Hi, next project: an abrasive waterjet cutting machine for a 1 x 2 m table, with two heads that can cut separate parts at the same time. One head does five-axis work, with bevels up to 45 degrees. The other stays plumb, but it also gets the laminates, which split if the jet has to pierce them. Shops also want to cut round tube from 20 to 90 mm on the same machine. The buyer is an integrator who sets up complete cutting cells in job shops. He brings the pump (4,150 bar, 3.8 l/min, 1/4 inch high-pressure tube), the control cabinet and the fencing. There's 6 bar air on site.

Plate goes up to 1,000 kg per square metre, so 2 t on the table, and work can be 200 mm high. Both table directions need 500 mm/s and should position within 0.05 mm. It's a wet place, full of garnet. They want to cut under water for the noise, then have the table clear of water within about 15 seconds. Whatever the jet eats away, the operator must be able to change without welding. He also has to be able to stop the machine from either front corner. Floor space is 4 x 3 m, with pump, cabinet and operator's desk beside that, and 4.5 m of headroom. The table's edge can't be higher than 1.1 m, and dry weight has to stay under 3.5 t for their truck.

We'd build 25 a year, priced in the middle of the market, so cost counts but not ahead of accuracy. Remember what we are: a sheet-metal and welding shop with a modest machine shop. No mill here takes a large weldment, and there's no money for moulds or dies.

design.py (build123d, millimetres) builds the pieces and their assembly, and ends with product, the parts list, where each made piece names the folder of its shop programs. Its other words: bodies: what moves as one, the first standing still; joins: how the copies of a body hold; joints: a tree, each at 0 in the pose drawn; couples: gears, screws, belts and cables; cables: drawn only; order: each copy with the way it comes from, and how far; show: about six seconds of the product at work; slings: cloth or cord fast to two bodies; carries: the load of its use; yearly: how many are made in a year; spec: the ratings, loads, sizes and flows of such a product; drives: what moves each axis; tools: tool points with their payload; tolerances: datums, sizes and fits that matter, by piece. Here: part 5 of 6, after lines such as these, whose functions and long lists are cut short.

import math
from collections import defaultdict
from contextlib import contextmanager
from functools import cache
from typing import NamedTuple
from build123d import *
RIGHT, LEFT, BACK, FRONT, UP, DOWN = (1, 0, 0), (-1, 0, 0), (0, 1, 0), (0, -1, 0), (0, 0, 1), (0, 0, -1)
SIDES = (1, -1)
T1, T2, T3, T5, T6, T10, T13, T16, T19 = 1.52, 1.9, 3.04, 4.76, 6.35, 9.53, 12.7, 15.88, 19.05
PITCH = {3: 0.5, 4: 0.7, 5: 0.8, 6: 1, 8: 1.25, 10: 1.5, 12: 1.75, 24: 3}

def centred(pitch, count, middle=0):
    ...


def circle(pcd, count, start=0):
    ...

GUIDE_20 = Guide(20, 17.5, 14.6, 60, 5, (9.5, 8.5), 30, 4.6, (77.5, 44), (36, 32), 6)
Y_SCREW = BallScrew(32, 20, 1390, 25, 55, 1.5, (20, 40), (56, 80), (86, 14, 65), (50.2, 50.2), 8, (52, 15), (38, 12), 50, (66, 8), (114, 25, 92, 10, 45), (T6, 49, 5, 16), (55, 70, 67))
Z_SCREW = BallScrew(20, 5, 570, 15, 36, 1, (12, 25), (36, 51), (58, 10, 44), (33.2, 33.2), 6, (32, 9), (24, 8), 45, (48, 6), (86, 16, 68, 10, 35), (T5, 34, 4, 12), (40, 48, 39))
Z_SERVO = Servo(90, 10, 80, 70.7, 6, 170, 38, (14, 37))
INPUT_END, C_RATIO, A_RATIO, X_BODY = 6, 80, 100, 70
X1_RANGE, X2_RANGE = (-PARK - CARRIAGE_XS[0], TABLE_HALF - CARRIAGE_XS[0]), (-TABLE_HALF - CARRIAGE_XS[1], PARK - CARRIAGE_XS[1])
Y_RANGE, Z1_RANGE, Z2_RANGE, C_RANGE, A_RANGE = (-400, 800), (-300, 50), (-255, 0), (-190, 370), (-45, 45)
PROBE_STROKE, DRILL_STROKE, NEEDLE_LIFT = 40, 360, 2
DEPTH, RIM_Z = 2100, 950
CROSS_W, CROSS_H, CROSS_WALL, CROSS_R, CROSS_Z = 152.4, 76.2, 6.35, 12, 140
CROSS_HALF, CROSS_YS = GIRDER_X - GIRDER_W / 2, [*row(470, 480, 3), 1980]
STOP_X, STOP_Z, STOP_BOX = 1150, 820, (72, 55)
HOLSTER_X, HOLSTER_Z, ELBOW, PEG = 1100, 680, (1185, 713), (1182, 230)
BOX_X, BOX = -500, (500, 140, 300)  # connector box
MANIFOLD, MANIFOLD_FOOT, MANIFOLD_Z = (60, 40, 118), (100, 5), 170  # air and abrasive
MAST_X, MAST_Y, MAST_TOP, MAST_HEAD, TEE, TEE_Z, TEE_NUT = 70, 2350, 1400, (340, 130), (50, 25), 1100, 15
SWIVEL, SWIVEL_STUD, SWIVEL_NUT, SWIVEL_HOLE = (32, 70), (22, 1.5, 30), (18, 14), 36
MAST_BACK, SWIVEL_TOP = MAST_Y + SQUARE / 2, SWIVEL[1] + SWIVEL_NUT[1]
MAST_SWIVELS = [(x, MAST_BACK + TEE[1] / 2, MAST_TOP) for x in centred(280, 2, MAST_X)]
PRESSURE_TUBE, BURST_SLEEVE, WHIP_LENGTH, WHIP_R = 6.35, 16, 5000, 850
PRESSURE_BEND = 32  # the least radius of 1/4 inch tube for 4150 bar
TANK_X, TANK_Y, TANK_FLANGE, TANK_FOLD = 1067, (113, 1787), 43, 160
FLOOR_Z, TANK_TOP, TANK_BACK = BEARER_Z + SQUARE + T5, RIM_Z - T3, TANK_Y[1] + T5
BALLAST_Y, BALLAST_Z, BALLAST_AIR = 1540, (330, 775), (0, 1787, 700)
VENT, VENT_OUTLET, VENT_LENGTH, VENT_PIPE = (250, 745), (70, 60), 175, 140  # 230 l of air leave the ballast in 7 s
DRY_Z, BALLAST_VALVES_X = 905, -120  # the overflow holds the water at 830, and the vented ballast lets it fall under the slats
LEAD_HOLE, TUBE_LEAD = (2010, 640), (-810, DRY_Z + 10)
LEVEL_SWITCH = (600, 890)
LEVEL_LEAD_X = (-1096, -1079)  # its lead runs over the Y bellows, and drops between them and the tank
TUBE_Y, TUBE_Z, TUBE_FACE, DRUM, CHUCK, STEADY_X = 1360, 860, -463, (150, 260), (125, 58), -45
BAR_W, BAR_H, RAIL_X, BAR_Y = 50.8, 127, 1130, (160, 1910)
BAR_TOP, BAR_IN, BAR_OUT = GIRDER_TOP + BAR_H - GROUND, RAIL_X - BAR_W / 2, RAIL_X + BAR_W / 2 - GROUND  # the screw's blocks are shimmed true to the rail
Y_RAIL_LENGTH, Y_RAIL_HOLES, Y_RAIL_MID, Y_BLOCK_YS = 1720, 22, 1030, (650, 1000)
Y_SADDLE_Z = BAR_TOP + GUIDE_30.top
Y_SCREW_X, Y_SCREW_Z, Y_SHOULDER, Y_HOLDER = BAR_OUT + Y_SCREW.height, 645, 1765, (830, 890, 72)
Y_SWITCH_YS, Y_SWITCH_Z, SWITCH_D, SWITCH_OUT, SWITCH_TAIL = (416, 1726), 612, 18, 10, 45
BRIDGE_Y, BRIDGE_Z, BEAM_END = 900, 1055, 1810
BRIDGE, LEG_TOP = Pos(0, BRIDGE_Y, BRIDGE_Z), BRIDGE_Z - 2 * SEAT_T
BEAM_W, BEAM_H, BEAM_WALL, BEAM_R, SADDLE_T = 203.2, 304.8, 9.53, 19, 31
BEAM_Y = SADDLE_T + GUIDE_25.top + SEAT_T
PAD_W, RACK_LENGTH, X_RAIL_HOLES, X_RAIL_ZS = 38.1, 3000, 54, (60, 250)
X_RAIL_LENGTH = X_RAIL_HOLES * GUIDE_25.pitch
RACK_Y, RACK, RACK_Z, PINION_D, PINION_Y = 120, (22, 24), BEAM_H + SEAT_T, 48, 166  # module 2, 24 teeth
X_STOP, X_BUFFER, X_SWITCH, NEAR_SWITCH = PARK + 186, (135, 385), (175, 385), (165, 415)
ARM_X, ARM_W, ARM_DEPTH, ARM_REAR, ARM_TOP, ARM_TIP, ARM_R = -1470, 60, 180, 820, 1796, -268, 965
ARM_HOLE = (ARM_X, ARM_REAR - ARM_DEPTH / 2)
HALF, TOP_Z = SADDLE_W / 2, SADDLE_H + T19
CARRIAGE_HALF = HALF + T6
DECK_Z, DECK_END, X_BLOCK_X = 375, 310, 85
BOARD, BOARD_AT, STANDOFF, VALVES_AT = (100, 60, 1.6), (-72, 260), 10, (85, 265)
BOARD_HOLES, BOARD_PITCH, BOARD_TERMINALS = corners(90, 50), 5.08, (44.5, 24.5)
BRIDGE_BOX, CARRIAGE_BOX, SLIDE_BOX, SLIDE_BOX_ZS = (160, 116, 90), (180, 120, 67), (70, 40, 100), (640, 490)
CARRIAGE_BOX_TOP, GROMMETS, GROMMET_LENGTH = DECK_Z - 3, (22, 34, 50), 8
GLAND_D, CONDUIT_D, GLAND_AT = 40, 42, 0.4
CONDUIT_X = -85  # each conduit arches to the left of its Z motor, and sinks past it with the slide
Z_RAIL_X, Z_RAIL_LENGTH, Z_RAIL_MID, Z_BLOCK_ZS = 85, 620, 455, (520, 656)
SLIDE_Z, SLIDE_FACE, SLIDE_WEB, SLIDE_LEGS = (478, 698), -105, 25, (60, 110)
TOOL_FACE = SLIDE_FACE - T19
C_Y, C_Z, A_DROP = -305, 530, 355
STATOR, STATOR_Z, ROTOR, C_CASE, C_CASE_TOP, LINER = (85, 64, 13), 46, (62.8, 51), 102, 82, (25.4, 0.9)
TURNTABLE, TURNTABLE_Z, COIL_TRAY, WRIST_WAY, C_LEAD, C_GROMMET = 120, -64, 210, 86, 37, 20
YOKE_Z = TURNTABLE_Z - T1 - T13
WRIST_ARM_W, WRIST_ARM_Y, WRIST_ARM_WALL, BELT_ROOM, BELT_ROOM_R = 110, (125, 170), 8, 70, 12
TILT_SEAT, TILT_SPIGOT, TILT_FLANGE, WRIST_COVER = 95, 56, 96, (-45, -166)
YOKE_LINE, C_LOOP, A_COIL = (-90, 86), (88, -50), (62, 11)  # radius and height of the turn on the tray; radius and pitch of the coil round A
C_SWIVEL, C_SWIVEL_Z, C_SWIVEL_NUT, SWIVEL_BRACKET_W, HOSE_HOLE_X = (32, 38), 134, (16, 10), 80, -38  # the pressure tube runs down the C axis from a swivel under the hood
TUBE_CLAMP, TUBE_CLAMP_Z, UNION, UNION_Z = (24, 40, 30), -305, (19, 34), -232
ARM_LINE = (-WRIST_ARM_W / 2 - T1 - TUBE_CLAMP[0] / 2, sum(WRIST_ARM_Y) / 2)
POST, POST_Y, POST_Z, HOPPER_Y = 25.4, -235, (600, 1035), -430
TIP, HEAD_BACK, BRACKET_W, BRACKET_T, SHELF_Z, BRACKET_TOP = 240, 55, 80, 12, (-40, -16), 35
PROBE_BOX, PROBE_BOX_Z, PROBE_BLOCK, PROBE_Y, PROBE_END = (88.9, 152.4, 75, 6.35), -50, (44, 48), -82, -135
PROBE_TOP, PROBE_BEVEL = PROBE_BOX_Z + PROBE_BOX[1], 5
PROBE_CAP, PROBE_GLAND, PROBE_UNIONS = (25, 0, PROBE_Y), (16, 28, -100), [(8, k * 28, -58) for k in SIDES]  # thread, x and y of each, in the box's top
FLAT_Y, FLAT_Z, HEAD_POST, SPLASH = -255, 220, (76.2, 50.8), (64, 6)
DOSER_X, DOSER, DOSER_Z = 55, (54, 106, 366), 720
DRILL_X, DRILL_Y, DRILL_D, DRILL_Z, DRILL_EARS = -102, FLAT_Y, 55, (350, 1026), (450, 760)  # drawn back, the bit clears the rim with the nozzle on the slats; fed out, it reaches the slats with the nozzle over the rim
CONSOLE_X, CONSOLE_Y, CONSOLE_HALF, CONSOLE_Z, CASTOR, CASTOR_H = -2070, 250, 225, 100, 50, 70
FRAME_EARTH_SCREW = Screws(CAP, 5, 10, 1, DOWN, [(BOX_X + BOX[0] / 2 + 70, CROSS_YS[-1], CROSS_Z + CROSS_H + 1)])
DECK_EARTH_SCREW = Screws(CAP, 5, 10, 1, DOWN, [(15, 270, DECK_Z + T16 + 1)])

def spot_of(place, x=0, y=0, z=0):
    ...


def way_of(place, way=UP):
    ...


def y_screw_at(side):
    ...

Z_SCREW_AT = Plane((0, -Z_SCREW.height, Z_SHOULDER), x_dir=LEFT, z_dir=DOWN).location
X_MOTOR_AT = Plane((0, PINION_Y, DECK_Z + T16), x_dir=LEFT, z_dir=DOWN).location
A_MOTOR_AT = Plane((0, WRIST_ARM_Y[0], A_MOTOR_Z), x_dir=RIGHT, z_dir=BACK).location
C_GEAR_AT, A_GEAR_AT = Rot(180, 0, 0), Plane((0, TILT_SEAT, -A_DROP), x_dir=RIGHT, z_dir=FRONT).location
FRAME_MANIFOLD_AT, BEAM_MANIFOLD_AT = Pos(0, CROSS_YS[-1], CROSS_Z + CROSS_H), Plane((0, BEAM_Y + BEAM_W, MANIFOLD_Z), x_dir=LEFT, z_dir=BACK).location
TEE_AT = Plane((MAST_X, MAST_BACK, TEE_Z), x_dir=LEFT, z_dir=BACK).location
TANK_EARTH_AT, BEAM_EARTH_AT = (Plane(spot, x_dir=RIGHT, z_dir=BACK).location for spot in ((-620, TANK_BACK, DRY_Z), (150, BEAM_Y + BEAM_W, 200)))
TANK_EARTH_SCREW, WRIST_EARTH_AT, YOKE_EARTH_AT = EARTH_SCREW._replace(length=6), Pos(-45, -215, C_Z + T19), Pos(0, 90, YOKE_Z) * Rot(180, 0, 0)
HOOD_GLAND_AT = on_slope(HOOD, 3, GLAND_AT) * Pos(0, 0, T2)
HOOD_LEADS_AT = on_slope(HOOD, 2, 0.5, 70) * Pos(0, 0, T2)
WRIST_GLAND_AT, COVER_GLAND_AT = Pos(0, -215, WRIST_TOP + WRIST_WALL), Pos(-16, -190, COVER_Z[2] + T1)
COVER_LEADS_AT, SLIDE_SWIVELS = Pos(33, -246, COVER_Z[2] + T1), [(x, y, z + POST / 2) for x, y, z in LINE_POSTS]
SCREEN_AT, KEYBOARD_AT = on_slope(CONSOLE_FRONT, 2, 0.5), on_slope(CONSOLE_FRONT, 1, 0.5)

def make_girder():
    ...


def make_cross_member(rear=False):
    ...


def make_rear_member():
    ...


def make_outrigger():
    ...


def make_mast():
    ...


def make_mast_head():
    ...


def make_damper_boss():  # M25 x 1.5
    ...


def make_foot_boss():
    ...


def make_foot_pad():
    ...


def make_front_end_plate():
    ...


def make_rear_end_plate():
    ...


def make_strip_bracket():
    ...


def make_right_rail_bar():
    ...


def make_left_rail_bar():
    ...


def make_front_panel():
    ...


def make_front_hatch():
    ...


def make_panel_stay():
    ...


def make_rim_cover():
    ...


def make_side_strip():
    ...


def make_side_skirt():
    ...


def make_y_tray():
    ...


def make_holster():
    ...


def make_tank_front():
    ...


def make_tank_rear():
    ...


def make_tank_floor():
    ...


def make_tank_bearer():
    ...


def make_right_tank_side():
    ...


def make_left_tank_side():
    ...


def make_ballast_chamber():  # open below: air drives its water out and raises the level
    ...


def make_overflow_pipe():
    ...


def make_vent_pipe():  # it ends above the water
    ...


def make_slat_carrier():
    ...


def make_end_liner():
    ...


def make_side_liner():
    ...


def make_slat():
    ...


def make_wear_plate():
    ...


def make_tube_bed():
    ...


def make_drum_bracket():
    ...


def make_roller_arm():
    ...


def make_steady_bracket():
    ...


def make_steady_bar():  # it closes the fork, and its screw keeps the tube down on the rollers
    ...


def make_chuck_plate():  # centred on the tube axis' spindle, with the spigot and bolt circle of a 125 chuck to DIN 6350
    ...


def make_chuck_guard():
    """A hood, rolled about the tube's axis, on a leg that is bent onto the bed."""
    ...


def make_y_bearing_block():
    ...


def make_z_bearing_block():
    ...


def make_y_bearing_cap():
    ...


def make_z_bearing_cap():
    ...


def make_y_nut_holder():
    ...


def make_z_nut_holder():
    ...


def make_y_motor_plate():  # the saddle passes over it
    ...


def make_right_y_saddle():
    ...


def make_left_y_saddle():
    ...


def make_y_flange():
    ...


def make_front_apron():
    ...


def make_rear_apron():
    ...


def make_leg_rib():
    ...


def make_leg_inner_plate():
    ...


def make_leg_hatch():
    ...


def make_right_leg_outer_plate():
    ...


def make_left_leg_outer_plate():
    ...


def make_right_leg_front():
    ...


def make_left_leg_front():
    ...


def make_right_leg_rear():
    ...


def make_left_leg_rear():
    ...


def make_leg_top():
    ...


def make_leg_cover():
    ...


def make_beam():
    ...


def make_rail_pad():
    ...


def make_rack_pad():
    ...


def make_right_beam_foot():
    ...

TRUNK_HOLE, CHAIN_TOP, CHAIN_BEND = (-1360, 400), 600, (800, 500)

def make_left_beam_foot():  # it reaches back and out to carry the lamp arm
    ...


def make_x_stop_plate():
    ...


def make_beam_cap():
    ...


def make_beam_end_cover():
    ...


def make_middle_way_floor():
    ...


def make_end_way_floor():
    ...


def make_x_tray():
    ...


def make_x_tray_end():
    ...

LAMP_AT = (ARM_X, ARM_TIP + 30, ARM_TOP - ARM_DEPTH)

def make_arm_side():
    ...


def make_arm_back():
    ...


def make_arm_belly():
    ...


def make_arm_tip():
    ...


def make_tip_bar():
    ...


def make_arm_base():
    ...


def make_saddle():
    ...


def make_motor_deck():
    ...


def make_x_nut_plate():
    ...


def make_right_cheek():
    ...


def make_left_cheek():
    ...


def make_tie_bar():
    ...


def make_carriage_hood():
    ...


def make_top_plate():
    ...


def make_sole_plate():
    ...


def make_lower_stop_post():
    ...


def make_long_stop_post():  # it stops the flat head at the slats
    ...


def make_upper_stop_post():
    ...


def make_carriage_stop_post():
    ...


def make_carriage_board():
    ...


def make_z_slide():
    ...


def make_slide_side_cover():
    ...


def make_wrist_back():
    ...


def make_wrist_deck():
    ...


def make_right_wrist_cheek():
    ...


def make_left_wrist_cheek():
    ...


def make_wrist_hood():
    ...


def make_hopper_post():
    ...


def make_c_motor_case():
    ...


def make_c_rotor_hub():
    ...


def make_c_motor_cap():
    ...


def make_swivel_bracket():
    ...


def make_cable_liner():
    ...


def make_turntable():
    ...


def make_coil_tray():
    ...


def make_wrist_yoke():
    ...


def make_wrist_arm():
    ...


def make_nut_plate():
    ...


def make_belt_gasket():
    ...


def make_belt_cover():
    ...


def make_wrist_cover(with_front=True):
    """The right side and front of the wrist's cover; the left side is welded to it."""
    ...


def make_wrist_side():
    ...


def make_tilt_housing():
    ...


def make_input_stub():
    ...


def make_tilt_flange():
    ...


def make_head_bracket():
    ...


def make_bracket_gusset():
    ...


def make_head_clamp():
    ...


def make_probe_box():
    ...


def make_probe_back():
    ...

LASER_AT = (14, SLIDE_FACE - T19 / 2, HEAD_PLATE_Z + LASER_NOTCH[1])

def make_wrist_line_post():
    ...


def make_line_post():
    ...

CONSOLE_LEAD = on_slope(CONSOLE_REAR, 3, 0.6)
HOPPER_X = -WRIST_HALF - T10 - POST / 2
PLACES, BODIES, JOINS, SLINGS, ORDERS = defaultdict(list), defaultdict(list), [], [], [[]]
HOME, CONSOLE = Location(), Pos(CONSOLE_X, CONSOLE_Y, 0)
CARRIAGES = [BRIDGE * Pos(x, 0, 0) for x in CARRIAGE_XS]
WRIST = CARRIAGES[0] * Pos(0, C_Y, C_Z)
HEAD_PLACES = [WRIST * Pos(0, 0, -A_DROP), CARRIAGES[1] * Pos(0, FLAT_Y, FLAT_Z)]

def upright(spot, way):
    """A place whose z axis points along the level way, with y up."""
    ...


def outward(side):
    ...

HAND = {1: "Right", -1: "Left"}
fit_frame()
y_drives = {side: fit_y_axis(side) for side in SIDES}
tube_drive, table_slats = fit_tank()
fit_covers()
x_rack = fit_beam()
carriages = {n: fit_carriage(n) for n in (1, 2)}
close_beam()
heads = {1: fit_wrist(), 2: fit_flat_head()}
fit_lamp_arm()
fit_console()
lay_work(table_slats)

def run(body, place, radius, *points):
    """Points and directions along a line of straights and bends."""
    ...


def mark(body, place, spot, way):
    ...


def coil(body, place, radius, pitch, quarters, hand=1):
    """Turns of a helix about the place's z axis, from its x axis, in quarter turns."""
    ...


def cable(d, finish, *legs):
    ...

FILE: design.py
# The pump, the abrasive pot and the cabinet with main switch, fuses, amplifiers and CNC are bought, and stand apart from the machine
# Supplies: current from the cabinet by way of the connector box; air and abrasive by way of the two manifolds; water by way of the tee on the mast.
#   servo amplifiers, 200 V three-phase out of 400 V 16 A: Y right and left 2 x 12 A peak (orange leads, 2.5 mm2), X1 and X2 2 x 8 A, Z1 and Z2 2 x 10 A, A 5 A, B 8 A (1.5 mm2);
#   48 V 25 A peak for the C motor (2.5 mm2). Z1, Z2 and C have an encoder lead of their own; the other motor leads are hybrid cables with a shielded pair for it. Those of Z1, Z2 and A have a pair for the 24 V brake.
#   Every encoder counts turns, buffered from its amplifier, so that no axis needs homing.
#   24 V 10 A: brakes 3 x 0.6 A from the amplifiers' brake outputs; the two carriage boards (2 A each), which feed probe, laser and the doser's level sensor,
#   and switch four solenoid valves (50 mA each) and the abrasive (hopper 0.2 A, doser 0.5 A) at the CNC's outputs; the ballast's valves 2 x 50 mA; console and work lamp 3 A.
#   On the CNC's inputs: limit switches 7 x 15 mA, the level switch, both probes' sensors and the doser's level sensor.
#   The two stop stations and the console's button lie in series on two channels of the safety relay. It cuts the valves' 24 V and the pump at once, and springs shut the cutting valves.
#   The amplifiers brake all axes at peak torque (stop category 1: Y stands in 17 mm, X in 7); 0.3 s later the relay cuts their torque and drops the brakes.
#   Without power, the amplifiers short the windings of the X and Y motors through braking resistors.
#   Each amplifier and each 24 V branch has its breaker. Frame, tank, beam, carriages, wrist deck and yoke have an earth lead each; the console has one in its cable.
#   Air, 6 bar: each carriage's island has a valve for the cutting valve, the probe (two tubes), the drill's feed (two tubes) and its motor; the tank's fills the ballast and opens its vent.
#   The guns take air and rinse water at the rear elbows.
#   Water, 4150 bar: from the tee to the mast's two swivels, and over a whip to the swivel of each slide. No pressure tube lies in a drag chain.
ORANGE, BLACK, GREY, RED, STEEL, PALE, EARTH = "#e0a020 plastic", "black rubber", "grey plastic", "red plastic", "stainless steel", "#e6e6dc plastic", "green-yellow plastic"
BLUE_HOSE = "#2a7fe0 plastic"
BOX_TOP, BOX_SOCKETS = CROSS_Z + CROSS_H + BOX[2], [(x, CROSS_YS[-1] + BOX[1] / 2 + 28, CROSS_Z + CROSS_H + 100) for x in centred(110, 4, BOX_X)]


def base_cables():
    y, z = LEAD_HOLE
    for side in SIDES:
        def into_box(x, dy, dz, dx):
            """From outside the tank's side through its grommet."""
            return (side * x, y + dy, z + dz), (BOX_X + side * dx, y + dy, z + dz), (BOX_X + side * dx, y + dy, BOX_TOP)
        tail, (front, rear) = side * (BAR_OUT - SWITCH_TAIL), Y_SWITCH_YS
        yield cable(12, ORANGE, run("frame", HOME, 38, (side * Y_SCREW_X, y, 728), (side * Y_SCREW_X, y, 815), (side * 1108, y, 815), *into_box(1108, 0, 10, 140)))
        yield cable(7, GREY, run("frame", HOME, 25, (side * STOP_X, T3, STOP_Z), (side * STOP_X, 60, STOP_Z), (side * 1095, 60, STOP_Z), (side * 1095, 60, z - 6), *into_box(1095, -4, -6, 170)))
        yield cable(5, GREY, run("frame", HOME, 15, (tail, front, Y_SWITCH_Z), (side * 1086, front, Y_SWITCH_Z), (side * 1086, front, z + 2), *into_box(1086, -12, 2, 190)))
        yield cable(5, GREY, run("frame", HOME, 15, (tail, rear, Y_SWITCH_Z), (side * 1088, rear, Y_SWITCH_Z), (side * 1088, rear + 50, z - 16), *into_box(1088, 8, -16, 210)))
        outer, inner = (side * ELBOW[0], ELBOW[1]), (side * 1082, 605)
        yield cable(8, BLACK, run("frame", HOME, 25, *[(x, along, height) for along, (x, height) in ((T3 + 10, outer), (100, outer), (100, inner), (2055, inner), (2055, outer), (DEPTH - T3 - 10, outer))]))  # a gun's supply
        turns = upright((side * (ELBOW[0] - 15), -62, 590), FRONT) * Rot(90, 0, 0) * Rot(0, 0, -90)
        yield cable(8, "#14603c plastic" if side > 0 else BLUE_HOSE, mark("frame", HOME, (side * ELBOW[0], T3 - 23, ELBOW[1] - 28), DOWN), mark("frame", HOME, (side * ELBOW[0], -25, 640), DOWN),
                    coil("frame", turns, 28, 17, range(1, 134)), mark("frame", HOME, (side * 1085, -80, 70), (-side * 0.5, 0, 0.85)),
                    mark("frame", HOME, (side * 1050, -60, 270), UP), mark("frame", HOME, (side * HOLSTER_X, T3 - 40, HOLSTER_Z - 170), UP))  # coiled hose of a gun
    x, height = TUBE_LEAD
    yield cable(10, ORANGE, run("frame", HOME, 35, (TUBE_FACE - DRUM[1], TUBE_Y, TUBE_Z), (x, TUBE_Y, TUBE_Z), (x, 1600, height), (x, 1940, height), (x + 80, 1940, 700), (x + 80, 1940, BOX_TOP)))
    x, face, elbow = BALLAST_VALVES_X, TANK_BACK + 48, TANK_BACK + 23  # the ballast's valves stand above the water
    yield cable(8, BLUE_HOSE, run("frame", HOME, 28, spot_of(FRAME_MANIFOLD_AT, z=MANIFOLD[2]), spot_of(FRAME_MANIFOLD_AT, z=380), (x + 21, 1900, 800), (x + 21, 1900, DRY_Z), (x + 21, face, DRY_Z)))
    yield cable(8, BLUE_HOSE, run("frame", HOME, 28, (x - 21, face, DRY_Z), (x - 21, 1880, DRY_Z), (x - 21, 1880, 600), (0, elbow, 600), (0, elbow, BALLAST_AIR[2] - 28)))
    yield cable(4, RED, run("frame", HOME, 15, (x + 7, face, DRY_Z - 15), (x + 7, 1925, DRY_Z - 15), (VENT[0], 1925, DRY_Z - 15), (VENT[0], 1925, VENT[1] + 40)))
    yield cable(5, GREY, run("frame", HOME, 20, (x - 7, face, DRY_Z + 15), (x - 7, 1940, DRY_Z + 15), (-290, 1940, 800), (-290, 1940, BOX_TOP)))
    x = spot_of(TANK_EARTH_AT)[0]
    yield cable(4, EARTH, run("frame", HOME, 20, spot_of(TANK_EARTH_AT, 0, 20, 3), spot_of(TANK_EARTH_AT, 0, 130, 3), (x, 1940, 700), (x, 1940, BOX_TOP)))
    over, drop = LEVEL_LEAD_X
    yield cable(4, GREY, run("frame", HOME, 12, (-TANK_X - 10, *LEVEL_SWITCH), (over, *LEVEL_SWITCH), (over, LEVEL_SWITCH[0], 910), (drop, y - 14, 910), (drop, y - 14, z + 8), (BOX_X - 110, y - 14, z + 8), (BOX_X - 110, y - 14, BOX_TOP)))
    x, y, z = FRAME_EARTH_SCREW.spots[0]
    yield cable(4, EARTH, run("frame", HOME, 14, (x, y + 20, z + 2), (x, y + 45, z + 2), (x, y + 45, z + 50), (BOX_X + BOX[0] / 2, y + 45, z + 50)))
    socket, screen, keys = BOX_SOCKETS[0], CONSOLE * SCREEN_AT, CONSOLE * KEYBOARD_AT
    yield cable(14, BLACK, run("frame", HOME, 50, spot_of(screen, z=-30), spot_of(screen, z=-110), spot_of(CONSOLE, 0, 310, 1000), spot_of(CONSOLE * CONSOLE_LEAD, z=-90), spot_of(CONSOLE * CONSOLE_LEAD, z=130),
                               spot_of(CONSOLE, 0, 760, 7), (CONSOLE_X, 2190, 7), (socket[0], 2190, 7), (socket[0], 2190, socket[2]), socket))
    yield cable(4, GREY, run("frame", HOME, 15, spot_of(keys, 80, 0, -30), spot_of(keys, 80, 0, -70), spot_of(screen, 80, 0, -70), spot_of(screen, 80, 0, -30)))
    for side, (x, y, z) in zip(SIDES, MAST_SWIVELS):
        yield cable(PRESSURE_TUBE, STEEL, run("frame", HOME, PRESSURE_BEND, spot_of(TEE_AT, side * (TEE[0] / 2 + TEE_NUT), 0, TEE[1] / 2), (x, y, TEE_Z), (x, y, z - SWIVEL_STUD[2])))


def bridge_cables():  # the drag chain and the leads in it are drawn as one bundle, with the hoses beside it
    (x, y), socket, end = TRUNK_HOLE, BOX_SOCKETS[1], BRIDGE_BOX[0] / 2
    yield cable(32, BLACK, run("frame", HOME, 100, socket, (socket[0], 2250, socket[2]), (x, 2250, 400), (x, 1400, 400)), mark("frame", HOME, (x, 900, 400), FRONT), mark("bridge", HOME, (x, *CHAIN_BEND), UP),
                run("bridge", BRIDGE, 110, (x, 0, CHAIN_TOP - BRIDGE_Z), (x, y, CHAIN_TOP - BRIDGE_Z), (x, y, 110), (-1150, y - 10, 110), (-900, y - 10, 66), (-end, y - 10, 66)))
    for d, finish, port, beside, (dx, dy), lane in ((14, BLUE_HOSE, -12, 24, (22, -8), 404), (10, PALE, 12, 37, (10, -22), 392)):  # air and abrasive
        px, py, pz = spot_of(FRAME_MANIFOLD_AT, port, MANIFOLD[1] / 2, 90)
        yield cable(d, finish, run("frame", HOME, 60, (px, py, pz), (px, 2210 + port, pz), (x + beside, 2210 + port, 392), (x + beside, 900, 392)), mark("bridge", HOME, (x + beside, *CHAIN_BEND), UP),
                    run("bridge", BRIDGE, 45, (x + beside, 0, CHAIN_TOP - BRIDGE_Z), (x + dx, y + dy, CHAIN_TOP - BRIDGE_Z), (x + dx, y + dy, 160), (-1150, lane, 160), (-900, lane, 92), (-250, lane, 92), (-120, lane, MANIFOLD_Z), (-MANIFOLD[0] / 2, lane, MANIFOLD_Z)))
    yield cable(4, EARTH, run("bridge", BRIDGE, 14, *[spot_of(BEAM_EARTH_AT, 0, *p) for p in ((20, 3), (50, 3), (78, 10))], (end, BEAM_Y + BEAM_W + 10, 122)))
    r, arc = ARM_R - ARM_DEPTH / 2, [math.radians(degrees) for degrees in (0, 30, 60, 85)]
    yield cable(5, GREY, run("bridge", BRIDGE, 20, (-end, y + 12, 100), (-900, y + 12, 100), (-1150, y + 22, 140), (x, y + 22, 140), (x, y + 22, -45), (*ARM_HOLE, -45), (*ARM_HOLE, 300)),
                *[mark("bridge", BRIDGE, (ARM_X, ARM_REAR - ARM_R + r * math.cos(a), ARM_TOP - ARM_R + r * math.sin(a)), (0, -math.sin(a), math.cos(a))) for a in arc],
                run("bridge", BRIDGE, 20, (ARM_X, ARM_REAR - ARM_R, ARM_TOP - ARM_DEPTH / 2), (*LAMP_AT[:2], ARM_TOP - ARM_DEPTH / 2), (*LAMP_AT[:2], LAMP_AT[2] + 10)))
    for side in SIDES:
        yield cable(5, GREY, run("bridge", BRIDGE, 20, (side * (X_STOP + SWITCH_TAIL), *X_SWITCH), (side * 1700, *X_SWITCH), (side * 1700, X_SWITCH[0], 330), (side * 1700, 310, 330), (side * 1700, 310, 55), (side * end, 310, 55)))


# Lanes in a conduit: of the slide's leads, of the thickest line, and of five thin ones
LEADS_LANE, THICK_LANE, THIN_LANES = (7, 0), (-7, 0), circle(25, 18, 60)[:5]
VALVE_PORTS = [[(x, VALVES_AT[1] + dy, DECK_Z + T16 + 48) for dy in (8, 20)] for x in centred(14, 4, VALVES_AT[0])]


def conduit(n, lane=(0, 0)):
    """The conduit's arch from a carriage to its slide, or a lane in it."""
    (x, y, z), out = spot_of((WRIST_GLAND_AT, COVER_GLAND_AT)[n - 1], z=4), way_of(HOOD_GLAND_AT)
    arch = [("carriage", spot_of(HOOD_GLAND_AT, z=4), out), ("carriage", spot_of(HOOD_GLAND_AT, z=36), out), ("carriage", (CONDUIT_X / 2, 290, 930), (-0.2, -0.45, 0.9)),
            ("slide", (CONDUIT_X, -40, 1185), FRONT), ("slide", (x, y, 960), DOWN), ("slide", (x, y, z), DOWN)]
    return [m for body, spot, way in arch for m in mark(f"{body} {n}", CARRIAGES[n - 1] * Plane(spot, x_dir=RIGHT, z_dir=way).location, (*lane, 0), UP)]


def to_slide(n, d, start, lane):
    """A line from its valve or terminal in a carriage, through the conduit and out of its far gland."""
    inside = run(f"carriage {n}", CARRIAGES[n - 1], 3.2 * d, start, (*start[:2], 480), spot_of(HOOD_GLAND_AT, *lane, -80), spot_of(HOOD_GLAND_AT, *lane, -15))
    return inside + conduit(n, lane) + mark(f"slide {n}", CARRIAGES[n - 1] * (WRIST_GLAND_AT, COVER_GLAND_AT)[n - 1], (lane[0], -lane[1], -14), DOWN)

def carriage_cables(n):
    at, car, slide, side = CARRIAGES[n - 1], f"carriage {n}", f"slide {n}", (-1, 1)[n - 1]
    y, loop, top, entry = 345, (-1080, 1480)[n - 1], CARRIAGE_BOX_TOP, CARRIAGE_BOX_TOP - CARRIAGE_BOX[2] / 2
    yield cable(26, BLACK, mark("bridge", BRIDGE, (side * BRIDGE_BOX[0] / 2, y, 62), outward(side)), mark("bridge", BRIDGE, (loop, y, 62), outward(side)), mark(car, BRIDGE, (loop + side * 138, y, 200), UP),
                mark(car, BRIDGE, (loop, y, entry), outward(-side)), mark(car, at, (side * CARRIAGE_BOX[0] / 2, y, entry), outward(-side)))  # its drag chain, as one bundle
    (gx, gy, gz), box_z = spot_of((WRIST_GLAND_AT, COVER_GLAND_AT)[n - 1], *LEADS_LANE, -20), SLIDE_BOX_ZS[n - 1]
    yield cable(CONDUIT_D, BLACK, conduit(n))
    yield cable(14, GREY, to_slide(n, 14, (-5, 335, top), LEADS_LANE),
                run(slide, at, 45, (gx, gy, gz), (gx, gy, box_z), (gx, TOOL_FACE - SLIDE_BOX[1], box_z)))  # the leads of the slide's terminal box, as one bundle
    for dx, socket in ((-6, (0, 18, TOP_Z + Z_SERVO.length - 19)), (6, (0, -2, TOP_Z + Z_SERVO.length + 16))):  # power and encoder of Z
        yield cable(9, ORANGE, mark(car, at, socket, BACK), mark(car, at, (30 + dx, 250, 1060), BACK), mark(car, at, (70 + dx, 430, 900), DOWN), mark(car, at, (70 + dx, 250, 790), (0, -1, -0.3)),
                    mark(car, at * HOOD_LEADS_AT, (dx, -3, 0), DOWN), mark(car, at, (70 + dx, 250, 560), (0, 0.7, -0.7)), mark(car, at, (-45 + dx, 388, 425), DOWN), mark(car, at, (-45 + dx, 388, top), DOWN))
    yield cable(10, ORANGE, run(car, at, 35, (0, PINION_Y + 53, 587), (10, 340, 587), (10, 340, top)))
    (x, y), (side_x, end_y), z = BOARD_AT, BOARD_TERMINALS, DECK_Z + T16 + STANDOFF + 6
    yield cable(3, RED, run(car, at, 9, (x - side_x - 3, y, z), (x - side_x - 15, y, z), (x - side_x - 15, 325, z), (x, 340, z), (x, 340, top)))
    yield cable(5, GREY, run(car, at, 16, (x + 20, y + end_y + 3, z), (x + 20, 330, z), (x + 20, 330, top)))
    yield cable(3, GREY, run(car, at, 9, (x + side_x + 3, y, z), (x + side_x + 30, y, z), (x + side_x + 30, 350, z), (x + side_x + 30, 350, top)))
    yield cable(3, RED, run(car, at, 9, (x + 22, y - end_y - 3, z), (x + 22, y - end_y - 15, z), (x + 22, y - end_y - 15, 440), (x + 22, 360, 440), (x + 22, 360, top)))  # the abrasive's output
    island = VALVE_PORTS[0][0][2]
    yield cable(5, GREY, run(car, at, 16, (x, y - end_y - 3, z), (x, y - end_y - 24, z), (x, y - end_y - 24, 470), (x, y - 15, 470), (VALVES_AT[0] + 7, y - 15, 470), (VALVES_AT[0] + 7, y - 15, island)))

    def along_chain(lane, radius, *points):
        """A hose that leaves the carriage beside its leads and ends on the beam's manifold."""
        height = points[-1][2]
        return (run(car, at, radius, *points, (side * 118, lane, height), (side * 118, lane, entry), (side * 160, lane, entry))
                + mark(car, BRIDGE, (loop, lane, entry), outward(side)) + mark(car, BRIDGE, (loop + side * 125, lane, entry - 125), DOWN)
                + run("bridge", BRIDGE, 40, (loop, lane, entry - 250), (side * 250, lane, entry - 250), (side * 120, lane, MANIFOLD_Z), (side * MANIFOLD[0] / 2, lane, MANIFOLD_Z)))
    port = (VALVES_AT[0] - 7, VALVES_AT[1] + 30, island - 20)
    yield cable(d := (8, 12)[n - 1], BLUE_HOSE, along_chain(327, 3 * d, port, *[(port[0], 327, port[2])] * (side < 0)))
    if n == 1:
        y, z = NEAR_SWITCH
        yield cable(5, GREY, run(car, at, 15, (CARRIAGE_HALF - SWITCH_TAIL, y, z), (71, y, z), (71, y, z + 40), (71, 375, z + 40), (71, 375, top)))
    x, y, z = DECK_EARTH_SCREW.spots[0]
    yield cable(4, EARTH, run(car, at, 12, (x, y + 20, z + 2), (x, y + 55, z + 2), (x, y + 55, top)))
    feed = ((HOPPER_X, HOPPER_Y, POST_Z[1] + 250), (DOSER_X, TOOL_FACE - 30, DOSER_Z + DOSER[2] + 85))[n - 1]
    yield cable(10, PALE, mark(slide, at, feed, UP), mark(slide, at, (feed[0], feed[1] + 70, feed[2] + 45), BACK), mark(car, at, (60, 180, 1000), (0, 0.4, -0.9)), mark(car, at * HOOD_LEADS_AT, (0, 7, 0), DOWN),
                mark(car, at, (55, 255, 580), (0, 0.7, -0.7)), along_chain(316, 30, (45, 355, 445), (45, 355, 402)))  # abrasive
    yield cable(PRESSURE_TUBE, STEEL, whip(n))
    yield cable(BURST_SLEEVE, "black fabric", whip(n))  # round the tube, tethered at both swivels
    for legs in head_line(n):
        yield cable(PRESSURE_TUBE, STEEL, *legs)


def whip(n):
    """5 m of tube in a free arch, which turns on its two swivels. Their distance runs from 0.9 to 2.7 m, and the tube is bent to 350 MPa at most, half its yield."""
    start, end = (Vector(spot_of(place * Pos(spot), z=SWIVEL_TOP)) for place, spot in ((HOME, MAST_SWIVELS[n - 1]), (CARRIAGES[n - 1], SLIDE_SWIVELS[n - 1])))
    half = Vector(end.X - start.X, end.Y - start.Y, 0) / 2
    shoulder = (WHIP_LENGTH + start.Z + end.Z - math.pi * math.hypot(half.length, WHIP_R) / math.sqrt(2)) / 2
    arch = [("frame", start, UP), ("frame", (start.X, start.Y, shoulder), UP), ("bridge", (start.X + half.X, start.Y + half.Y, shoulder + WHIP_R), half),
            (f"slide {n}", (end.X, end.Y, shoulder), DOWN), (f"slide {n}", end, DOWN)]
    return [m for body, spot, way in arch for m in mark(body, HOME, spot, way)]


def head_line(n):
    """The pressure tube from a slide's swivel to the cutting valve. On the wrist it passes a second swivel, runs down the C axis, and makes one turn
    on the tray, which keeps side loads off that swivel; a gland and a clamp hold it before its coil round A, which bends it to 285 MPa, 0.4 of its yield."""
    at, inlet, (x, y, z) = HEAD_PLACES[n - 1], (34, 0, SHELF_Z[1] + 34), SLIDE_SWIVELS[n - 1]
    z, beside = z - SWIVEL_STUD[2], inlet[0] + PRESSURE_BEND
    if n == 2:
        return [[run("slide 2", at, PRESSURE_BEND, (x, y - FLAT_Y, z - FLAT_Z), (x, y - FLAT_Y, 260), (beside, 0, 150), (beside, 0, inlet[2]), inlet)]]
    (loop, level), (radius, pitch), nut, port = C_LOOP, A_COIL, C_SWIVEL_NUT[1], C_SWIVEL_Z + C_SWIVEL[1] / 2
    tilt = at * Plane((0, WRIST_ARM_Y[0] - 7, 0), x_dir=LEFT, z_dir=FRONT).location
    return [[run("slide 1", WRIST, PRESSURE_BEND, (x, y - C_Y, z - C_Z), (x, y - C_Y, 118), (66, 0, port), (C_SWIVEL[0] / 2 + nut, 0, port))],
            [run("wrist", WRIST, PRESSURE_BEND, (0, 0, C_SWIVEL_Z - nut), (0, 0, level), (0, -TURNTABLE / 2 - PRESSURE_BEND, level), (-PRESSURE_BEND, -TURNTABLE / 2 - PRESSURE_BEND, level)),
             coil("wrist", WRIST * Pos(0, 0, level) * Rot(0, 0, 180), loop, 9, range(5), -1), mark("wrist", WRIST, (YOKE_LINE[0], YOKE_LINE[1] - PRESSURE_BEND, YOKE_Z + T13 + PRESSURE_BEND), BACK),
             *[mark("wrist", WRIST, spot, DOWN) for spot in ((*YOKE_LINE, YOKE_Z + T13), (*YOKE_LINE, YOKE_Z - 20), (*ARM_LINE, UNION_Z + 32), (*ARM_LINE, TUBE_CLAMP_Z - 20))],
             mark("wrist", WRIST, (-62, 127, -380), (0.25, -0.55, -0.8)), coil("wrist", tilt, radius, pitch, range(1, 9)), coil("head", tilt, radius, pitch, range(9, 18)),
             run("head", at, PRESSURE_BEND, (beside, 69, inlet[2] - PRESSURE_BEND), (beside, 69, inlet[2]), (beside, 0, inlet[2]), inlet)]]


def head_ports(n):
    """The last stretch of a head's thin lines: to the cutting valve, to both ends of the probe's cylinder, and to its sensor."""
    body, at, top, (_, x, y) = ("head", "slide 2")[n - 1], HEAD_PLACES[n - 1], SHELF_Z[1] + 138, PROBE_GLAND
    ways = [[(0, 0, top + 6), (0, 0, top)],
            *[[(u, v, PROBE_TOP + 18), (u, v, port + 60), (u, PROBE_Y, port + 25), (u, PROBE_Y, port), (math.copysign(12, u), PROBE_Y, port)] for (_, u, v), port in zip(PROBE_UNIONS, (25, -30))],
            [(x, y, PROBE_TOP + 24), (x, y, 86), (5, PROBE_Y - 4, 74), (5, PROBE_Y - 4, PROBE_BOX_Z + 110)]]
    return [(points[0], run(body, at, 12, *points)) for points in ways]


def head_cables():
    (one, two), (left, right), mixer, top = HEAD_PLACES, CARRIAGES, (26, 0, -140), CARRIAGE_BOX_TOP
    box_y, box_z, air = TOOL_FACE - SLIDE_BOX[1], SLIDE_BOX_ZS[0] - C_Z, [VALVE_PORTS[0][0], *VALVE_PORTS[1]]

    # What turns with C is torsion-rated, and runs uncut and loose from the carriage to the wrist. It is laid untwisted at the middle of C,
    # so 280 degrees spread over 2 m. The abrasive hose turns in its push-in union under the hopper.
    # In the liner they lie in a ring round the pressure tube.
    *thin, earth, motor, hose = [circle(15, 1, angle)[0] for angle in (58, 25, 350, 315, 88, 132, 200)]

    def through_wrist(dx, dy):
        return mark("slide 1", WRIST, (dx, dy, C_CASE_TOP + 14), DOWN) + mark("wrist", WRIST, (dx, dy, -25), DOWN)

    def to_wrist(d, start, lane, dx, dy):
        return to_slide(1, d, start, lane) + mark("slide 1", WRIST, ((lane[0] + dx) / 2, 46 + (dy - lane[1]) / 2, 147), (0, -0.85, -0.55)) + through_wrist(dx, dy)
    yield cable(7, ORANGE, run("slide 1", WRIST, 22, (22, box_y - C_Y, box_z + 15), (22, 80, box_z + 15), (0, C_LEAD, box_z + 15), (0, C_LEAD, STATOR_Z + STATOR[2] + 5)))
    yield cable(4, GREY, run("slide 1", WRIST, 14, (30, box_y - C_Y, box_z + 25), (30, 80, box_z + 25), (5.5, C_LEAD, box_z + 25), (5.5, C_LEAD, C_CASE_TOP - 1)))  # the encoder of C
    yield cable(7, ORANGE, to_wrist(7, (-22, 335, top), THICK_LANE, *motor),
                mark("wrist", WRIST, (*motor, -45), DOWN), mark("wrist", WRIST, (-38, 8, -90), DOWN), mark("wrist", WRIST, (-42, 14, -140), DOWN), mark("wrist", WRIST, (-13, 19, -162), RIGHT))
    yield cable(4, EARTH, run("slide 1", left, 13, spot_of(WRIST_EARTH_AT, 0, 20, 3), spot_of(WRIST_EARTH_AT, 0, 65, 3), (-25, box_y + 14, SLIDE_BOX_ZS[0] - SLIDE_BOX[2] / 2)))
    yield cable(3, EARTH, to_wrist(3, (-30, 322, top), THIN_LANES[4], *earth), run("wrist", WRIST, 12, (*earth, -45), (*earth, YOKE_Z - 12), spot_of(YOKE_EARTH_AT, 0, 20, 2)))
    for k, (finish, start, (dx, dy), ((x, y, z), end)) in enumerate(zip((RED, RED, RED, GREY), (*air, (28, 340, top)), thin, head_ports(1))):
        side = -3 - 6 * k  # each makes a slack loop over A
        yield cable(4, finish, to_wrist(4, start, THIN_LANES[k], dx, dy), mark("wrist", WRIST, (36, side, -85), DOWN), mark("wrist", WRIST, (42, side, -170), DOWN), mark("wrist", one, (80, side, 145), RIGHT),
                    mark("head", one, (115, side - 35, 152), FRONT), mark("head", one, (78, (side + y - 110) / 2, 165), LEFT), mark("head", one, (x + 15, y - 12, z + 32), (-0.6, 0.5, -0.6)), end)
    *tubes, (_, sensor) = head_ports(2)
    for start, lane, ((x, y, _), end) in zip(air, THIN_LANES, tubes):
        yield cable(4, RED, to_slide(2, 4, start, lane), mark("slide 2", two, (x / 2 - 10, y / 2 + 25, 300), (0, -0.3, -1)), end)
    yield cable(4, GREY, mark("slide 2", right, (10, box_y, SLIDE_BOX_ZS[1]), FRONT), mark("slide 2", two, (25, PROBE_Y + 20, 220), (0, -0.6, -0.8)), sensor)
    yield cable(8, PALE, mark("slide 1", left, (HOPPER_X, HOPPER_Y, POST_Z[1] - 90), DOWN), *[mark("slide 1", WRIST, (HOSE_HOLE_X - 2, -2, z), DOWN) for z in (260, 165)],
                through_wrist(*hose), mark("wrist", WRIST, (-37, -14, -85), DOWN), mark("wrist", WRIST, (-44, -18, -175), DOWN),
                mark("wrist", one, (-150, -5, 65), DOWN),  # its slack bow for A; it then passes close behind the nozzle tube
                mark("head", one, (-5, 22, -66), RIGHT), mark("head", one, (20, 20, -66), (1, -0.15, 0)), mark("head", one, (56, 9, -108), (0, -0.25, -1)), mark("head", one, mixer, LEFT))
    yield cable(4, GREY, mark("slide 1", left, (HOPPER_X, HOPPER_Y + 60, POST_Z[1] - 70), DOWN), mark("slide 1", WRIST, (HOSE_HOLE_X + 3, 4, 260), DOWN),
                run("slide 1", WRIST, 14, (HOSE_HOLE_X + 3, 4, 200), (HOSE_HOLE_X + 3, 4, box_z + 42), (20, box_y - C_Y, box_z + 42)))
    yield cable(8, PALE, mark("slide 2", right, (DOSER_X, TOOL_FACE - DOSER[1] - 16, DOSER_Z + 25), FRONT), mark("slide 2", right, (82, -290, 680), DOWN), mark("slide 2", right, (80, -335, 300), DOWN),
                mark("slide 2", two, (66, -45, -45), (-0.3, 0.35, -0.9)), mark("slide 2", two, (54, -14, -112), (-0.1, 0.35, -0.95)), mark("slide 2", two, mixer, LEFT))
    (x, y, z), box_z = spot_of(COVER_LEADS_AT), SLIDE_BOX_ZS[1]
    yield cable(4, GREY, run("slide 2", right, 13, (x + 6, TOOL_FACE - DOSER[1], DOSER_Z + 50), (x + 6, y, DOSER_Z + 50), (x + 6, y, box_z + 30), (25, box_y, box_z + 30)))

    def to_drill(d, start, lane, dx, dy, *points):
        """Air for the drill turns under the lid, and comes up through its grommet."""
        gx, gy, _ = spot_of(COVER_GLAND_AT, lane[0], -lane[1])
        return to_slide(2, d, start, lane), run("slide 2", right, 3 * d, (gx, gy, z - 17), (gx, gy, z - 55), (x + dx, y + dy, z - 55), (x + dx, y + dy, points[0][2]), *points)
    yield cable(12, PALE, *to_drill(12, VALVE_PORTS[3][0], THICK_LANE, -6, -1, (-50, -205, 1090), (DRILL_X, DRILL_Y, 1090), (DRILL_X, DRILL_Y, DRILL_Z[1])))
    for start, lane, (dx, dy), k, port in zip(VALVE_PORTS[2], THIN_LANES[3:], ((2, -10), (8, -6)), SIDES, (790, 420)):
        drop = DRILL_X + 3 * k, DRILL_Y - 60
        yield cable(4, RED, *to_drill(4, start, lane, dx, dy, (-60, -280, 765 - 3 * k), (*drop, 765 - 3 * k), (*drop, port), (drop[0], DRILL_Y - DRILL_D / 2, port)))
    x, y, z = LASER_AT
    yield cable(4, GREY, run("slide 2", right, 13, (x, y - 8, z - 15), (x, box_y + 10, z - 15), (46, box_y + 10, z - 15), (46, box_y + 10, 350), (25, box_y + 10, 385), (25, box_y + 10, box_z - SLIDE_BOX[2] / 2)))


CABLES = [*base_cables(), *bridge_cables(), *carriage_cables(1), *carriage_cables(2), *head_cables()]


def made(folder, material, finish):
    return {"folder": folder, "material": material, "finish": finish}


def bought(name, material, finish, grams, tapped_holes=None, **more):
    return {"bought": name, "material": material, "finish": finish, "grams": grams, **({"threads": tapped_holes} if tapped_holes else {}), **more}


def thread(male, d, pitch, start, end):
    return [{"male": male, "d": d, "pitch": pitch, "from": [0, 0, start], "to": [0, 0, end]}]


def stud(d, pitch, length):
    return thread(True, d, pitch, 0, -length)


def threads(screws, depth=None):
    mouths = [Vector(spot) + Vector(screws.way) * screws.grip for spot in screws.spots]
    return [{"male": False, "d": screws.d, "pitch": PITCH[screws.d], "from": list(p), "to": list(p + Vector(screws.way) * (depth or screws.length))} for p in mouths]


def joint(name, kind, on, moves, place, axis, span=None, **more):
    return {"name": name, "type": kind, "on": on, "moves": moves, "at": list(spot_of(place)), "axis": list(axis), **({"range": list(span)} if span else {}), **more}


STEEL_S235, INOX, WEAR_STEEL, ALU, ALU_SHEET, COATED = "mild steel S235", "stainless steel 304", "wear steel 450 HB", "aluminium 6061-T6", "aluminium 5052-H32", "polyurethane-coated polyester fabric"
WHITE, BLUE, DARK, BRUSHED, ANODISED = "#e8e4e2 paint", "#1473d2 paint", "#1a1c1c paint", "brushed stainless steel", "anodised aluminium"
Y_GUIDE, X_GUIDE, Z_GUIDE = (f"profile rail and carriage {size}, standard, with double wipers and oil reservoir, {length} long, {load} kN" for size, length, load in ((30, Y_RAIL_LENGTH, 38.7), (25, X_RAIL_LENGTH, 26.5), (20, Z_RAIL_LENGTH, 17.8)))
Y_BALLS, Z_BALLS = (f"ball screw and nut {screw.d} x {screw.lead}, thread {screw.length} long, with wipers and oil reservoir, {load} kN" for screw, load in ((Y_SCREW, 25), (Z_SCREW, 15.2)))
Y_FIXED, Y_FLOATING = "angular contact ball bearing pair 7205 DB, sealed", "deep groove ball bearing 6205-2RS"
Z_FIXED, Z_FLOATING = "angular contact ball bearing pair 7002 DB, sealed", "deep groove ball bearing 6002-2RS"
Y_MOTOR = "AC servo motor, flange 130, 200 V 1.2 kW, 7 N m, 15 peak, 2000 rpm, thermal protector, absolute encoder"
X_MOTOR = "AC servo gear motor, 200 V 0.5 kW, 2 N m, 7 peak, 4000 rpm, planetary 10 to 1, thermal protector, absolute encoder"
Z_MOTOR = "AC servo motor with 24 V spring brake, flange 90, 200 V 0.75 kW, 3.5 N m, 10 peak, 4000 rpm, thermal protector, absolute encoder"
A_MOTOR = "AC servo motor with 24 V spring brake, flange 60, 200 V 0.2 kW, 0.65 N m, 2 peak, 5000 rpm, thermal protector, absolute encoder, IP67"
C_MOTOR, C_ENCODER = "frameless torque motor 85 x 13, bore 51, 48 V, 1.4 N m, 4 peak, 2400 rpm", "absolute multi-turn ring encoder, 19 bit a turn and 16 bit of turns, bore 51"
C_REDUCER, A_REDUCER = "sealed strain wave gearbox with hollow shaft, size 25, 80 to 1, 63 N m", "sealed strain wave gearbox with hollow shaft, size 17, 100 to 1, 24 N m"
RACK_SET = "rack and pinion set, module 2, 3000 long, pinions of 24 teeth with shrink disc clamp"
X_BELLOWS = "pleated bellows for the X way, with a stiffener and gliders in each pleat, bonded to its end frames"
Y_BELLOWS, Z_BELLOWS = (f"pleated bellows for the {axis} way, bonded to its end frames" for axis in "YZ")
STOP_STATION, KEY_PANEL, HANDWHEEL = "emergency stop station, 2 NC, IP65", "sealed key panel with emergency stop, 2 NC", "cordless remote handwheel with a magnet in its back"
TUBE_AXIS = "sealed stainless rotary servo actuator, 200 V 0.4 kW, 80 to 1, 63 N m, thermal protector, absolute encoder"
CUTTING_VALVE = "waterjet on/off valve 4150 bar with spring-closed air cylinder, 6 bar"
PROBE = "height probe: guided double-acting air cylinder 12 x 40 with linear sensor, 24 V"
HOPPER, DRILL = "abrasive mini hopper with metering valve, 24 V 5 W", f"pneumatic drill feed unit: air motor 0.35 kW 2500 rpm in a double-acting air cylinder of {DRILL_STROKE} stroke, 6 bar"

# A head crosses the whole table once the other is parked.
JOINTS = [joint("y", "slide", "frame", "bridge", Pos(RAIL_X, sum(Y_BLOCK_YS) / 2, Y_SADDLE_Z), BACK, Y_RANGE),
          joint("x1", "slide", "bridge", "carriage 1", CARRIAGES[0] * Pos(0, SADDLE_T, sum(X_RAIL_ZS) / 2), RIGHT, X1_RANGE, after={"x2": X2_RANGE[1]}),
          joint("x2", "slide", "bridge", "carriage 2", CARRIAGES[1] * Pos(0, SADDLE_T, sum(X_RAIL_ZS) / 2), RIGHT, X2_RANGE, after={"x1": X1_RANGE[0]}),
          joint("z1", "slide", "carriage 1", "slide 1", CARRIAGES[0] * Pos(0, -GUIDE_20.top, sum(SLIDE_Z) / 2), UP, Z1_RANGE),
          joint("z2", "slide", "carriage 2", "slide 2", CARRIAGES[1] * Pos(0, -GUIDE_20.top, sum(SLIDE_Z) / 2), UP, Z2_RANGE, after={"x2": -400}),
          joint("c", "hinge", "slide 1", "wrist", WRIST, UP, C_RANGE),
          joint("a", "hinge", "wrist", "head", HEAD_PLACES[0] * Pos(0, TILT_SEAT, 0), BACK, A_RANGE),
          joint("b", "hinge", "frame", "tube spindle", Pos(TUBE_FACE, TUBE_Y, TUBE_Z), RIGHT),
          joint("c rotor", "hinge", "slide 1", "c rotor", WRIST, UP),
          joint("a input", "hinge", "wrist", "a input", WRIST * A_GEAR_AT, BACK),
          joint("a rotor", "hinge", "wrist", "a rotor", WRIST * A_MOTOR_AT, BACK),
          joint("drill feed", "slide", "slide 2", "drill quill", CARRIAGES[1] * Pos(DRILL_X, DRILL_Y, DRILL_Z[0]), DOWN, (0, DRILL_STROKE), after={"x2": -400}),
          joint("drill", "hinge", "drill quill", "drill spindle", CARRIAGES[1] * Pos(DRILL_X, DRILL_Y, DRILL_Z[0]), DOWN)]
COUPLES = [{"follows": "c rotor", "drive": "c", "ratio": -C_RATIO, "between": heads[1]["c_gear"][:0:-1], "unit": True},
           {"follows": "a input", "drive": "a", "ratio": -A_RATIO, "between": heads[1]["a_gear"][:0:-1], "unit": True},
           {"follows": "a rotor", "drive": "a input", "between": heads[1]["pulleys"], "belt": heads[1]["belt"]}]
DRIVES = [{"joint": "c", "by": heads[1]["c_motor"], "rated": 63, "peak": 137, "speed": 180},
          {"joint": "a", "by": heads[1]["a_motor"], "rated": 24, "peak": 54, "speed": 240, "brake": True},
          {"joint": "b", "by": tube_drive, "rated": 63, "peak": 137, "speed": 180},
          {"joint": "drill feed", "by": heads[2]["drill"][:2], "rated": 550, "peak": 600, "speed": 100},
          {"joint": "drill", "by": heads[2]["drill"][1:], "rated": 1.3, "peak": 2.6, "speed": 15000}]
for side, (y_shaft, y_nut, y_motor) in y_drives.items():
    name = f"y screw {HAND[side].lower()}"
    JOINTS.append(joint(name, "hinge", "frame", name, y_screw_at(side), BACK))
    COUPLES.append({"follows": name, "drive": "y", "ratio": -360 / Y_SCREW.lead, "between": [y_shaft, y_nut], "unit": True})
DRIVES.append({"joint": "y", "by": y_drives[1][2], "rated": 3900, "peak": 8400, "speed": 500})  # two motors of 1950 N run as a gantry pair; the right one is named for both
for n, parts in carriages.items():
    at, head_body = CARRIAGES[n - 1], ("head", "slide 2")[n - 1]
    JOINTS += [joint(f"x pinion {n}", "hinge", f"carriage {n}", f"x pinion {n}", at * X_MOTOR_AT, UP),
               joint(f"z screw {n}", "hinge", f"carriage {n}", f"z screw {n}", at * Z_SCREW_AT, UP),
               joint(f"probe {n}", "slide", head_body, f"probe {n}", HEAD_PLACES[n - 1] * Pos(0, PROBE_Y, PROBE_BOX_Z), DOWN, (0, PROBE_STROKE)),
               joint(f"valve {n}", "slide", head_body, f"needle {n}", HEAD_PLACES[n - 1] * Pos(0, 0, 40), UP, (0, NEEDLE_LIFT))]
    COUPLES += [{"follows": f"x pinion {n}", "drive": f"x{n}", "ratio": -360 / (math.pi * PINION_D), "between": [parts["pinion"], x_rack], "unit": True},
                {"follows": f"z screw {n}", "drive": f"z{n}", "ratio": -360 / Z_SCREW.lead, "between": [parts["screw"], parts["nut"]], "unit": True}]
    DRIVES += [{"joint": f"x{n}", "by": parts["x_motor"], "rated": 750, "peak": 2600, "speed": 500},
               {"joint": f"z{n}", "by": parts["z_motor"], "rated": 3900, "peak": 11000, "speed": 250, "brake": True},
               {"joint": f"probe {n}", "by": heads[n]["probe"], "rated": 55, "peak": 68, "speed": 100},
               {"joint": f"valve {n}", "by": heads[n]["valve"], "rated": 1300, "peak": 1450, "speed": 40}]


def copies(name, piece):
    return [place * piece for place in PLACES[name]]


if __name__ == "__main__":
    assembly = Compound(children=[
        *copies("Side girder", make_girder()),  # Side girder
        *copies("Cross member", make_cross_member()),  # Cross member
        *copies("Rear cross member", make_rear_member()),  # Rear cross member
        *copies("Outrigger", make_outrigger()),  # Outrigger
        *copies("Mast", make_mast()),  # Mast
        *copies("Mast head", make_mast_head()),  # Mast head
        *copies("Foot pad", make_foot_pad()),  # Foot pad
        *copies("Strip bracket", make_strip_bracket()),  # Strip bracket
        *copies("Right rail bar", make_right_rail_bar()),  # Right rail bar
        *copies("Left rail bar", make_left_rail_bar()),  # Left rail bar
        *copies("Front end plate", make_front_end_plate()),  # Front end plate
        *copies("Rear end plate", make_rear_end_plate()),  # Rear end plate
        *copies("Damper boss", make_damper_boss()),  # Damper boss
        *copies("Front panel", make_front_panel()),  # Front panel
        *copies("Rim cover", make_rim_cover()),  # Rim cover
        *copies("Side strip", make_side_strip()),  # Side strip
        *copies("Side skirt", make_side_skirt()),  # Side skirt
        *copies("Y chain tray", make_y_tray()),  # Y chain tray
        *copies("Gun holster", make_holster()),  # Gun holster
        *copies("Tank front", make_tank_front()),  # Tank front
        *copies("Tank rear", make_tank_rear()),  # Tank rear
        *copies("Tank floor", make_tank_floor()),  # Tank floor
        *copies("Tank bearer", make_tank_bearer()),  # Tank bearer
        *copies("Foot boss", make_foot_boss()),  # Foot boss
        *copies("Right tank side", make_right_tank_side()),  # Right tank side
        *copies("Left tank side", make_left_tank_side()),  # Left tank side
        *copies("Ballast chamber", make_ballast_chamber()),  # Ballast chamber
        *copies("Overflow pipe", make_overflow_pipe()),  # Overflow pipe
        *copies("Vent pipe", make_vent_pipe()),  # Vent pipe
        *copies("Slat carrier", make_slat_carrier()),  # Slat carrier
        *copies("Slat", make_slat()),  # Slat
        *copies("Wear plate", make_wear_plate()),  # Wear plate
        *copies("Side liner", make_side_liner()),  # Side liner
        *copies("End liner", make_end_liner()),  # End liner
        *copies("Tube axis bed", make_tube_bed()),  # Tube axis bed
        *copies("Drum bracket", make_drum_bracket()),  # Drum bracket
        *copies("Steady bracket", make_steady_bracket()),  # Steady bracket
        *copies("Steady bar", make_steady_bar()),  # Steady bar
        *copies("Chuck plate", make_chuck_plate()),  # Chuck plate
        *copies("Chuck guard", make_chuck_guard()),  # Chuck guard
        *copies("Y bearing block", make_y_bearing_block()),  # Y bearing block
        *copies("Y bearing cap", make_y_bearing_cap()),  # Y bearing cap
        *copies("Y nut holder", make_y_nut_holder()),  # Y nut holder
        *copies("Y motor plate", make_y_motor_plate()),  # Y motor plate
        *copies("Left Y saddle", make_left_y_saddle()),  # Left Y saddle
        *copies("Right Y saddle", make_right_y_saddle()),  # Right Y saddle
        *copies("Y flange", make_y_flange()),  # Y flange
        *copies("Front apron", make_front_apron()),  # Front apron
        *copies("Rear apron", make_rear_apron()),  # Rear apron
        *copies("Leg rib", make_leg_rib()),  # Leg rib
        *copies("Leg inner plate", make_leg_inner_plate()),  # Leg inner plate
        *copies("Right leg outer plate", make_right_leg_outer_plate()),  # Right leg outer plate
        *copies("Left leg outer plate", make_left_leg_outer_plate()),  # Left leg outer plate
        *copies("Right leg front", make_right_leg_front()),  # Right leg front
        *copies("Left leg front", make_left_leg_front()),  # Left leg front
        *copies("Right leg rear", make_right_leg_rear()),  # Right leg rear
        *copies("Left leg rear", make_left_leg_rear()),  # Left leg rear
        *copies("Leg top", make_leg_top()),  # Leg top
        *copies("Leg cover", make_leg_cover()),  # Leg cover
        *copies("Leg hatch", make_leg_hatch()),  # Leg hatch
        *copies("Roller arm", make_roller_arm()),  # Roller arm
        *copies("X tray end", make_x_tray_end()),  # X tray end
        *copies("Motor nut plate", make_nut_plate()),  # Motor nut plate
        *copies("Belt gasket", make_belt_gasket()),  # Belt gasket
        *copies("Line post", make_line_post()),  # Line post
        *copies("Wrist line post", make_wrist_line_post()),  # Wrist line post
        *copies("Lower stop post", make_lower_stop_post()),  # Lower stop post
        *copies("Long stop post", make_long_stop_post()),  # Long stop post
        *copies("Upper stop post", make_upper_stop_post()),  # Upper stop post
        *copies("Carriage stop post", make_carriage_stop_post()),  # Carriage stop post
        *copies("Front hatch", make_front_hatch()),  # Front hatch
        *copies("Panel stay", make_panel_stay()),  # Panel stay
        *copies("Beam", make_beam()),  # Beam
        *copies("Rail pad", make_rail_pad()),  # Rail pad
        *copies("Rack pad", make_rack_pad()),  # Rack pad
        *copies("Right beam foot", make_right_beam_foot()),  # Right beam foot
        *copies("Left beam foot", make_left_beam_foot()),  # Left beam foot
        *copies("X stop plate", make_x_stop_plate()),  # X stop plate
        *copies("Beam cap", make_beam_cap()),  # Beam cap
        *copies("Beam end cover", make_beam_end_cover()),  # Beam end cover
        *copies("Middle way floor", make_middle_way_floor()),  # Middle way floor
        *copies("End way floor", make_end_way_floor()),  # End way floor
        *copies("X chain tray", make_x_tray()),  # X chain tray
        *copies("Arm side", make_arm_side()),  # Arm side
        *copies("Arm back", make_arm_back()),  # Arm back
        *copies("Arm belly", make_arm_belly()),  # Arm belly
        *copies("Arm tip", make_arm_tip()),  # Arm tip
        *copies("Tip bar", make_tip_bar()),  # Tip bar
        *copies("Arm base", make_arm_base()),  # Arm base
        *copies("Saddle", make_saddle()),  # Saddle
        *copies("Motor deck", make_motor_deck()),  # Motor deck
        *copies("X nut plate", make_x_nut_plate()),  # X nut plate
        *copies("Right cheek", make_right_cheek()),  # Right cheek
        *copies("Left cheek", make_left_cheek()),  # Left cheek
        *copies("Tie bar", make_tie_bar()),  # Tie bar
        *copies("Carriage hood", make_carriage_hood()),  # Carriage hood
        *copies("Top plate", make_top_plate()),  # Top plate
        *copies("Sole plate", make_sole_plate()),  # Sole plate
        *copies("Carriage board", make_carriage_board()),  # Carriage board
        *copies("Z bearing block", make_z_bearing_block()),  # Z bearing block
        *copies("Z bearing cap", make_z_bearing_cap()),  # Z bearing cap
        *copies("Z nut holder", make_z_nut_holder()),  # Z nut holder
        *copies("Z slide", make_z_slide()),  # Z slide
        *copies("Slide side cover", make_slide_side_cover()),  # Slide side cover
        *copies("Wrist back plate", make_wrist_back()),  # Wrist back plate
        *copies("Wrist deck", make_wrist_deck()),  # Wrist deck
        *copies("Right wrist cheek", make_right_wrist_cheek()),  # Right wrist cheek
        *copies("Left wrist cheek", make_left_wrist_cheek()),  # Left wrist cheek
        *copies("Wrist hood", make_wrist_hood()),  # Wrist hood
        *copies("Hopper post", make_hopper_post()),  # Hopper post
        *copies("C motor case", make_c_motor_case()),  # C motor case
        *copies("C rotor hub", make_c_rotor_hub()),  # C rotor hub
        *copies("C motor cap", make_c_motor_cap()),  # C motor cap
        *copies("Cable liner", make_cable_liner()),  # Cable liner
        *copies("Swivel bracket", make_swivel_bracket()),  # Swivel bracket
        *copies("Turntable", make_turntable()),  # Turntable
        *copies("Coil tray", make_coil_tray()),  # Coil tray
        *copies("Wrist yoke", make_wrist_yoke()),  # Wrist yoke
        *copies("Wrist arm", make_wrist_arm()),  # Wrist arm
        *copies("Belt cover", make_belt_cover()),  # Belt cover
        *copies("Wrist cover", make_wrist_cover()),  # Wrist cover
        *copies("Wrist cover side", make_wrist_side()),  # Wrist cover side
        *copies("Tilt housing", make_tilt_housing()),  # Tilt housing
        *copies("Input stub", make_input_stub()),  # Input stub

        *copies("Tilt flange", make_tilt_flange()),  # Tilt flange
        *copies("Head bracket", make_head_bracket()),  # Head bracket
        *copies("Bracket gusset", make_bracket_gusset()),  # Bracket gusset
        *copies("Head clamp", make_head_clamp()),  # Head clamp
        *copies("Probe box", make_probe_box()),  # Probe box
        *copies("Probe box back", make_probe_back()),  # Probe box back
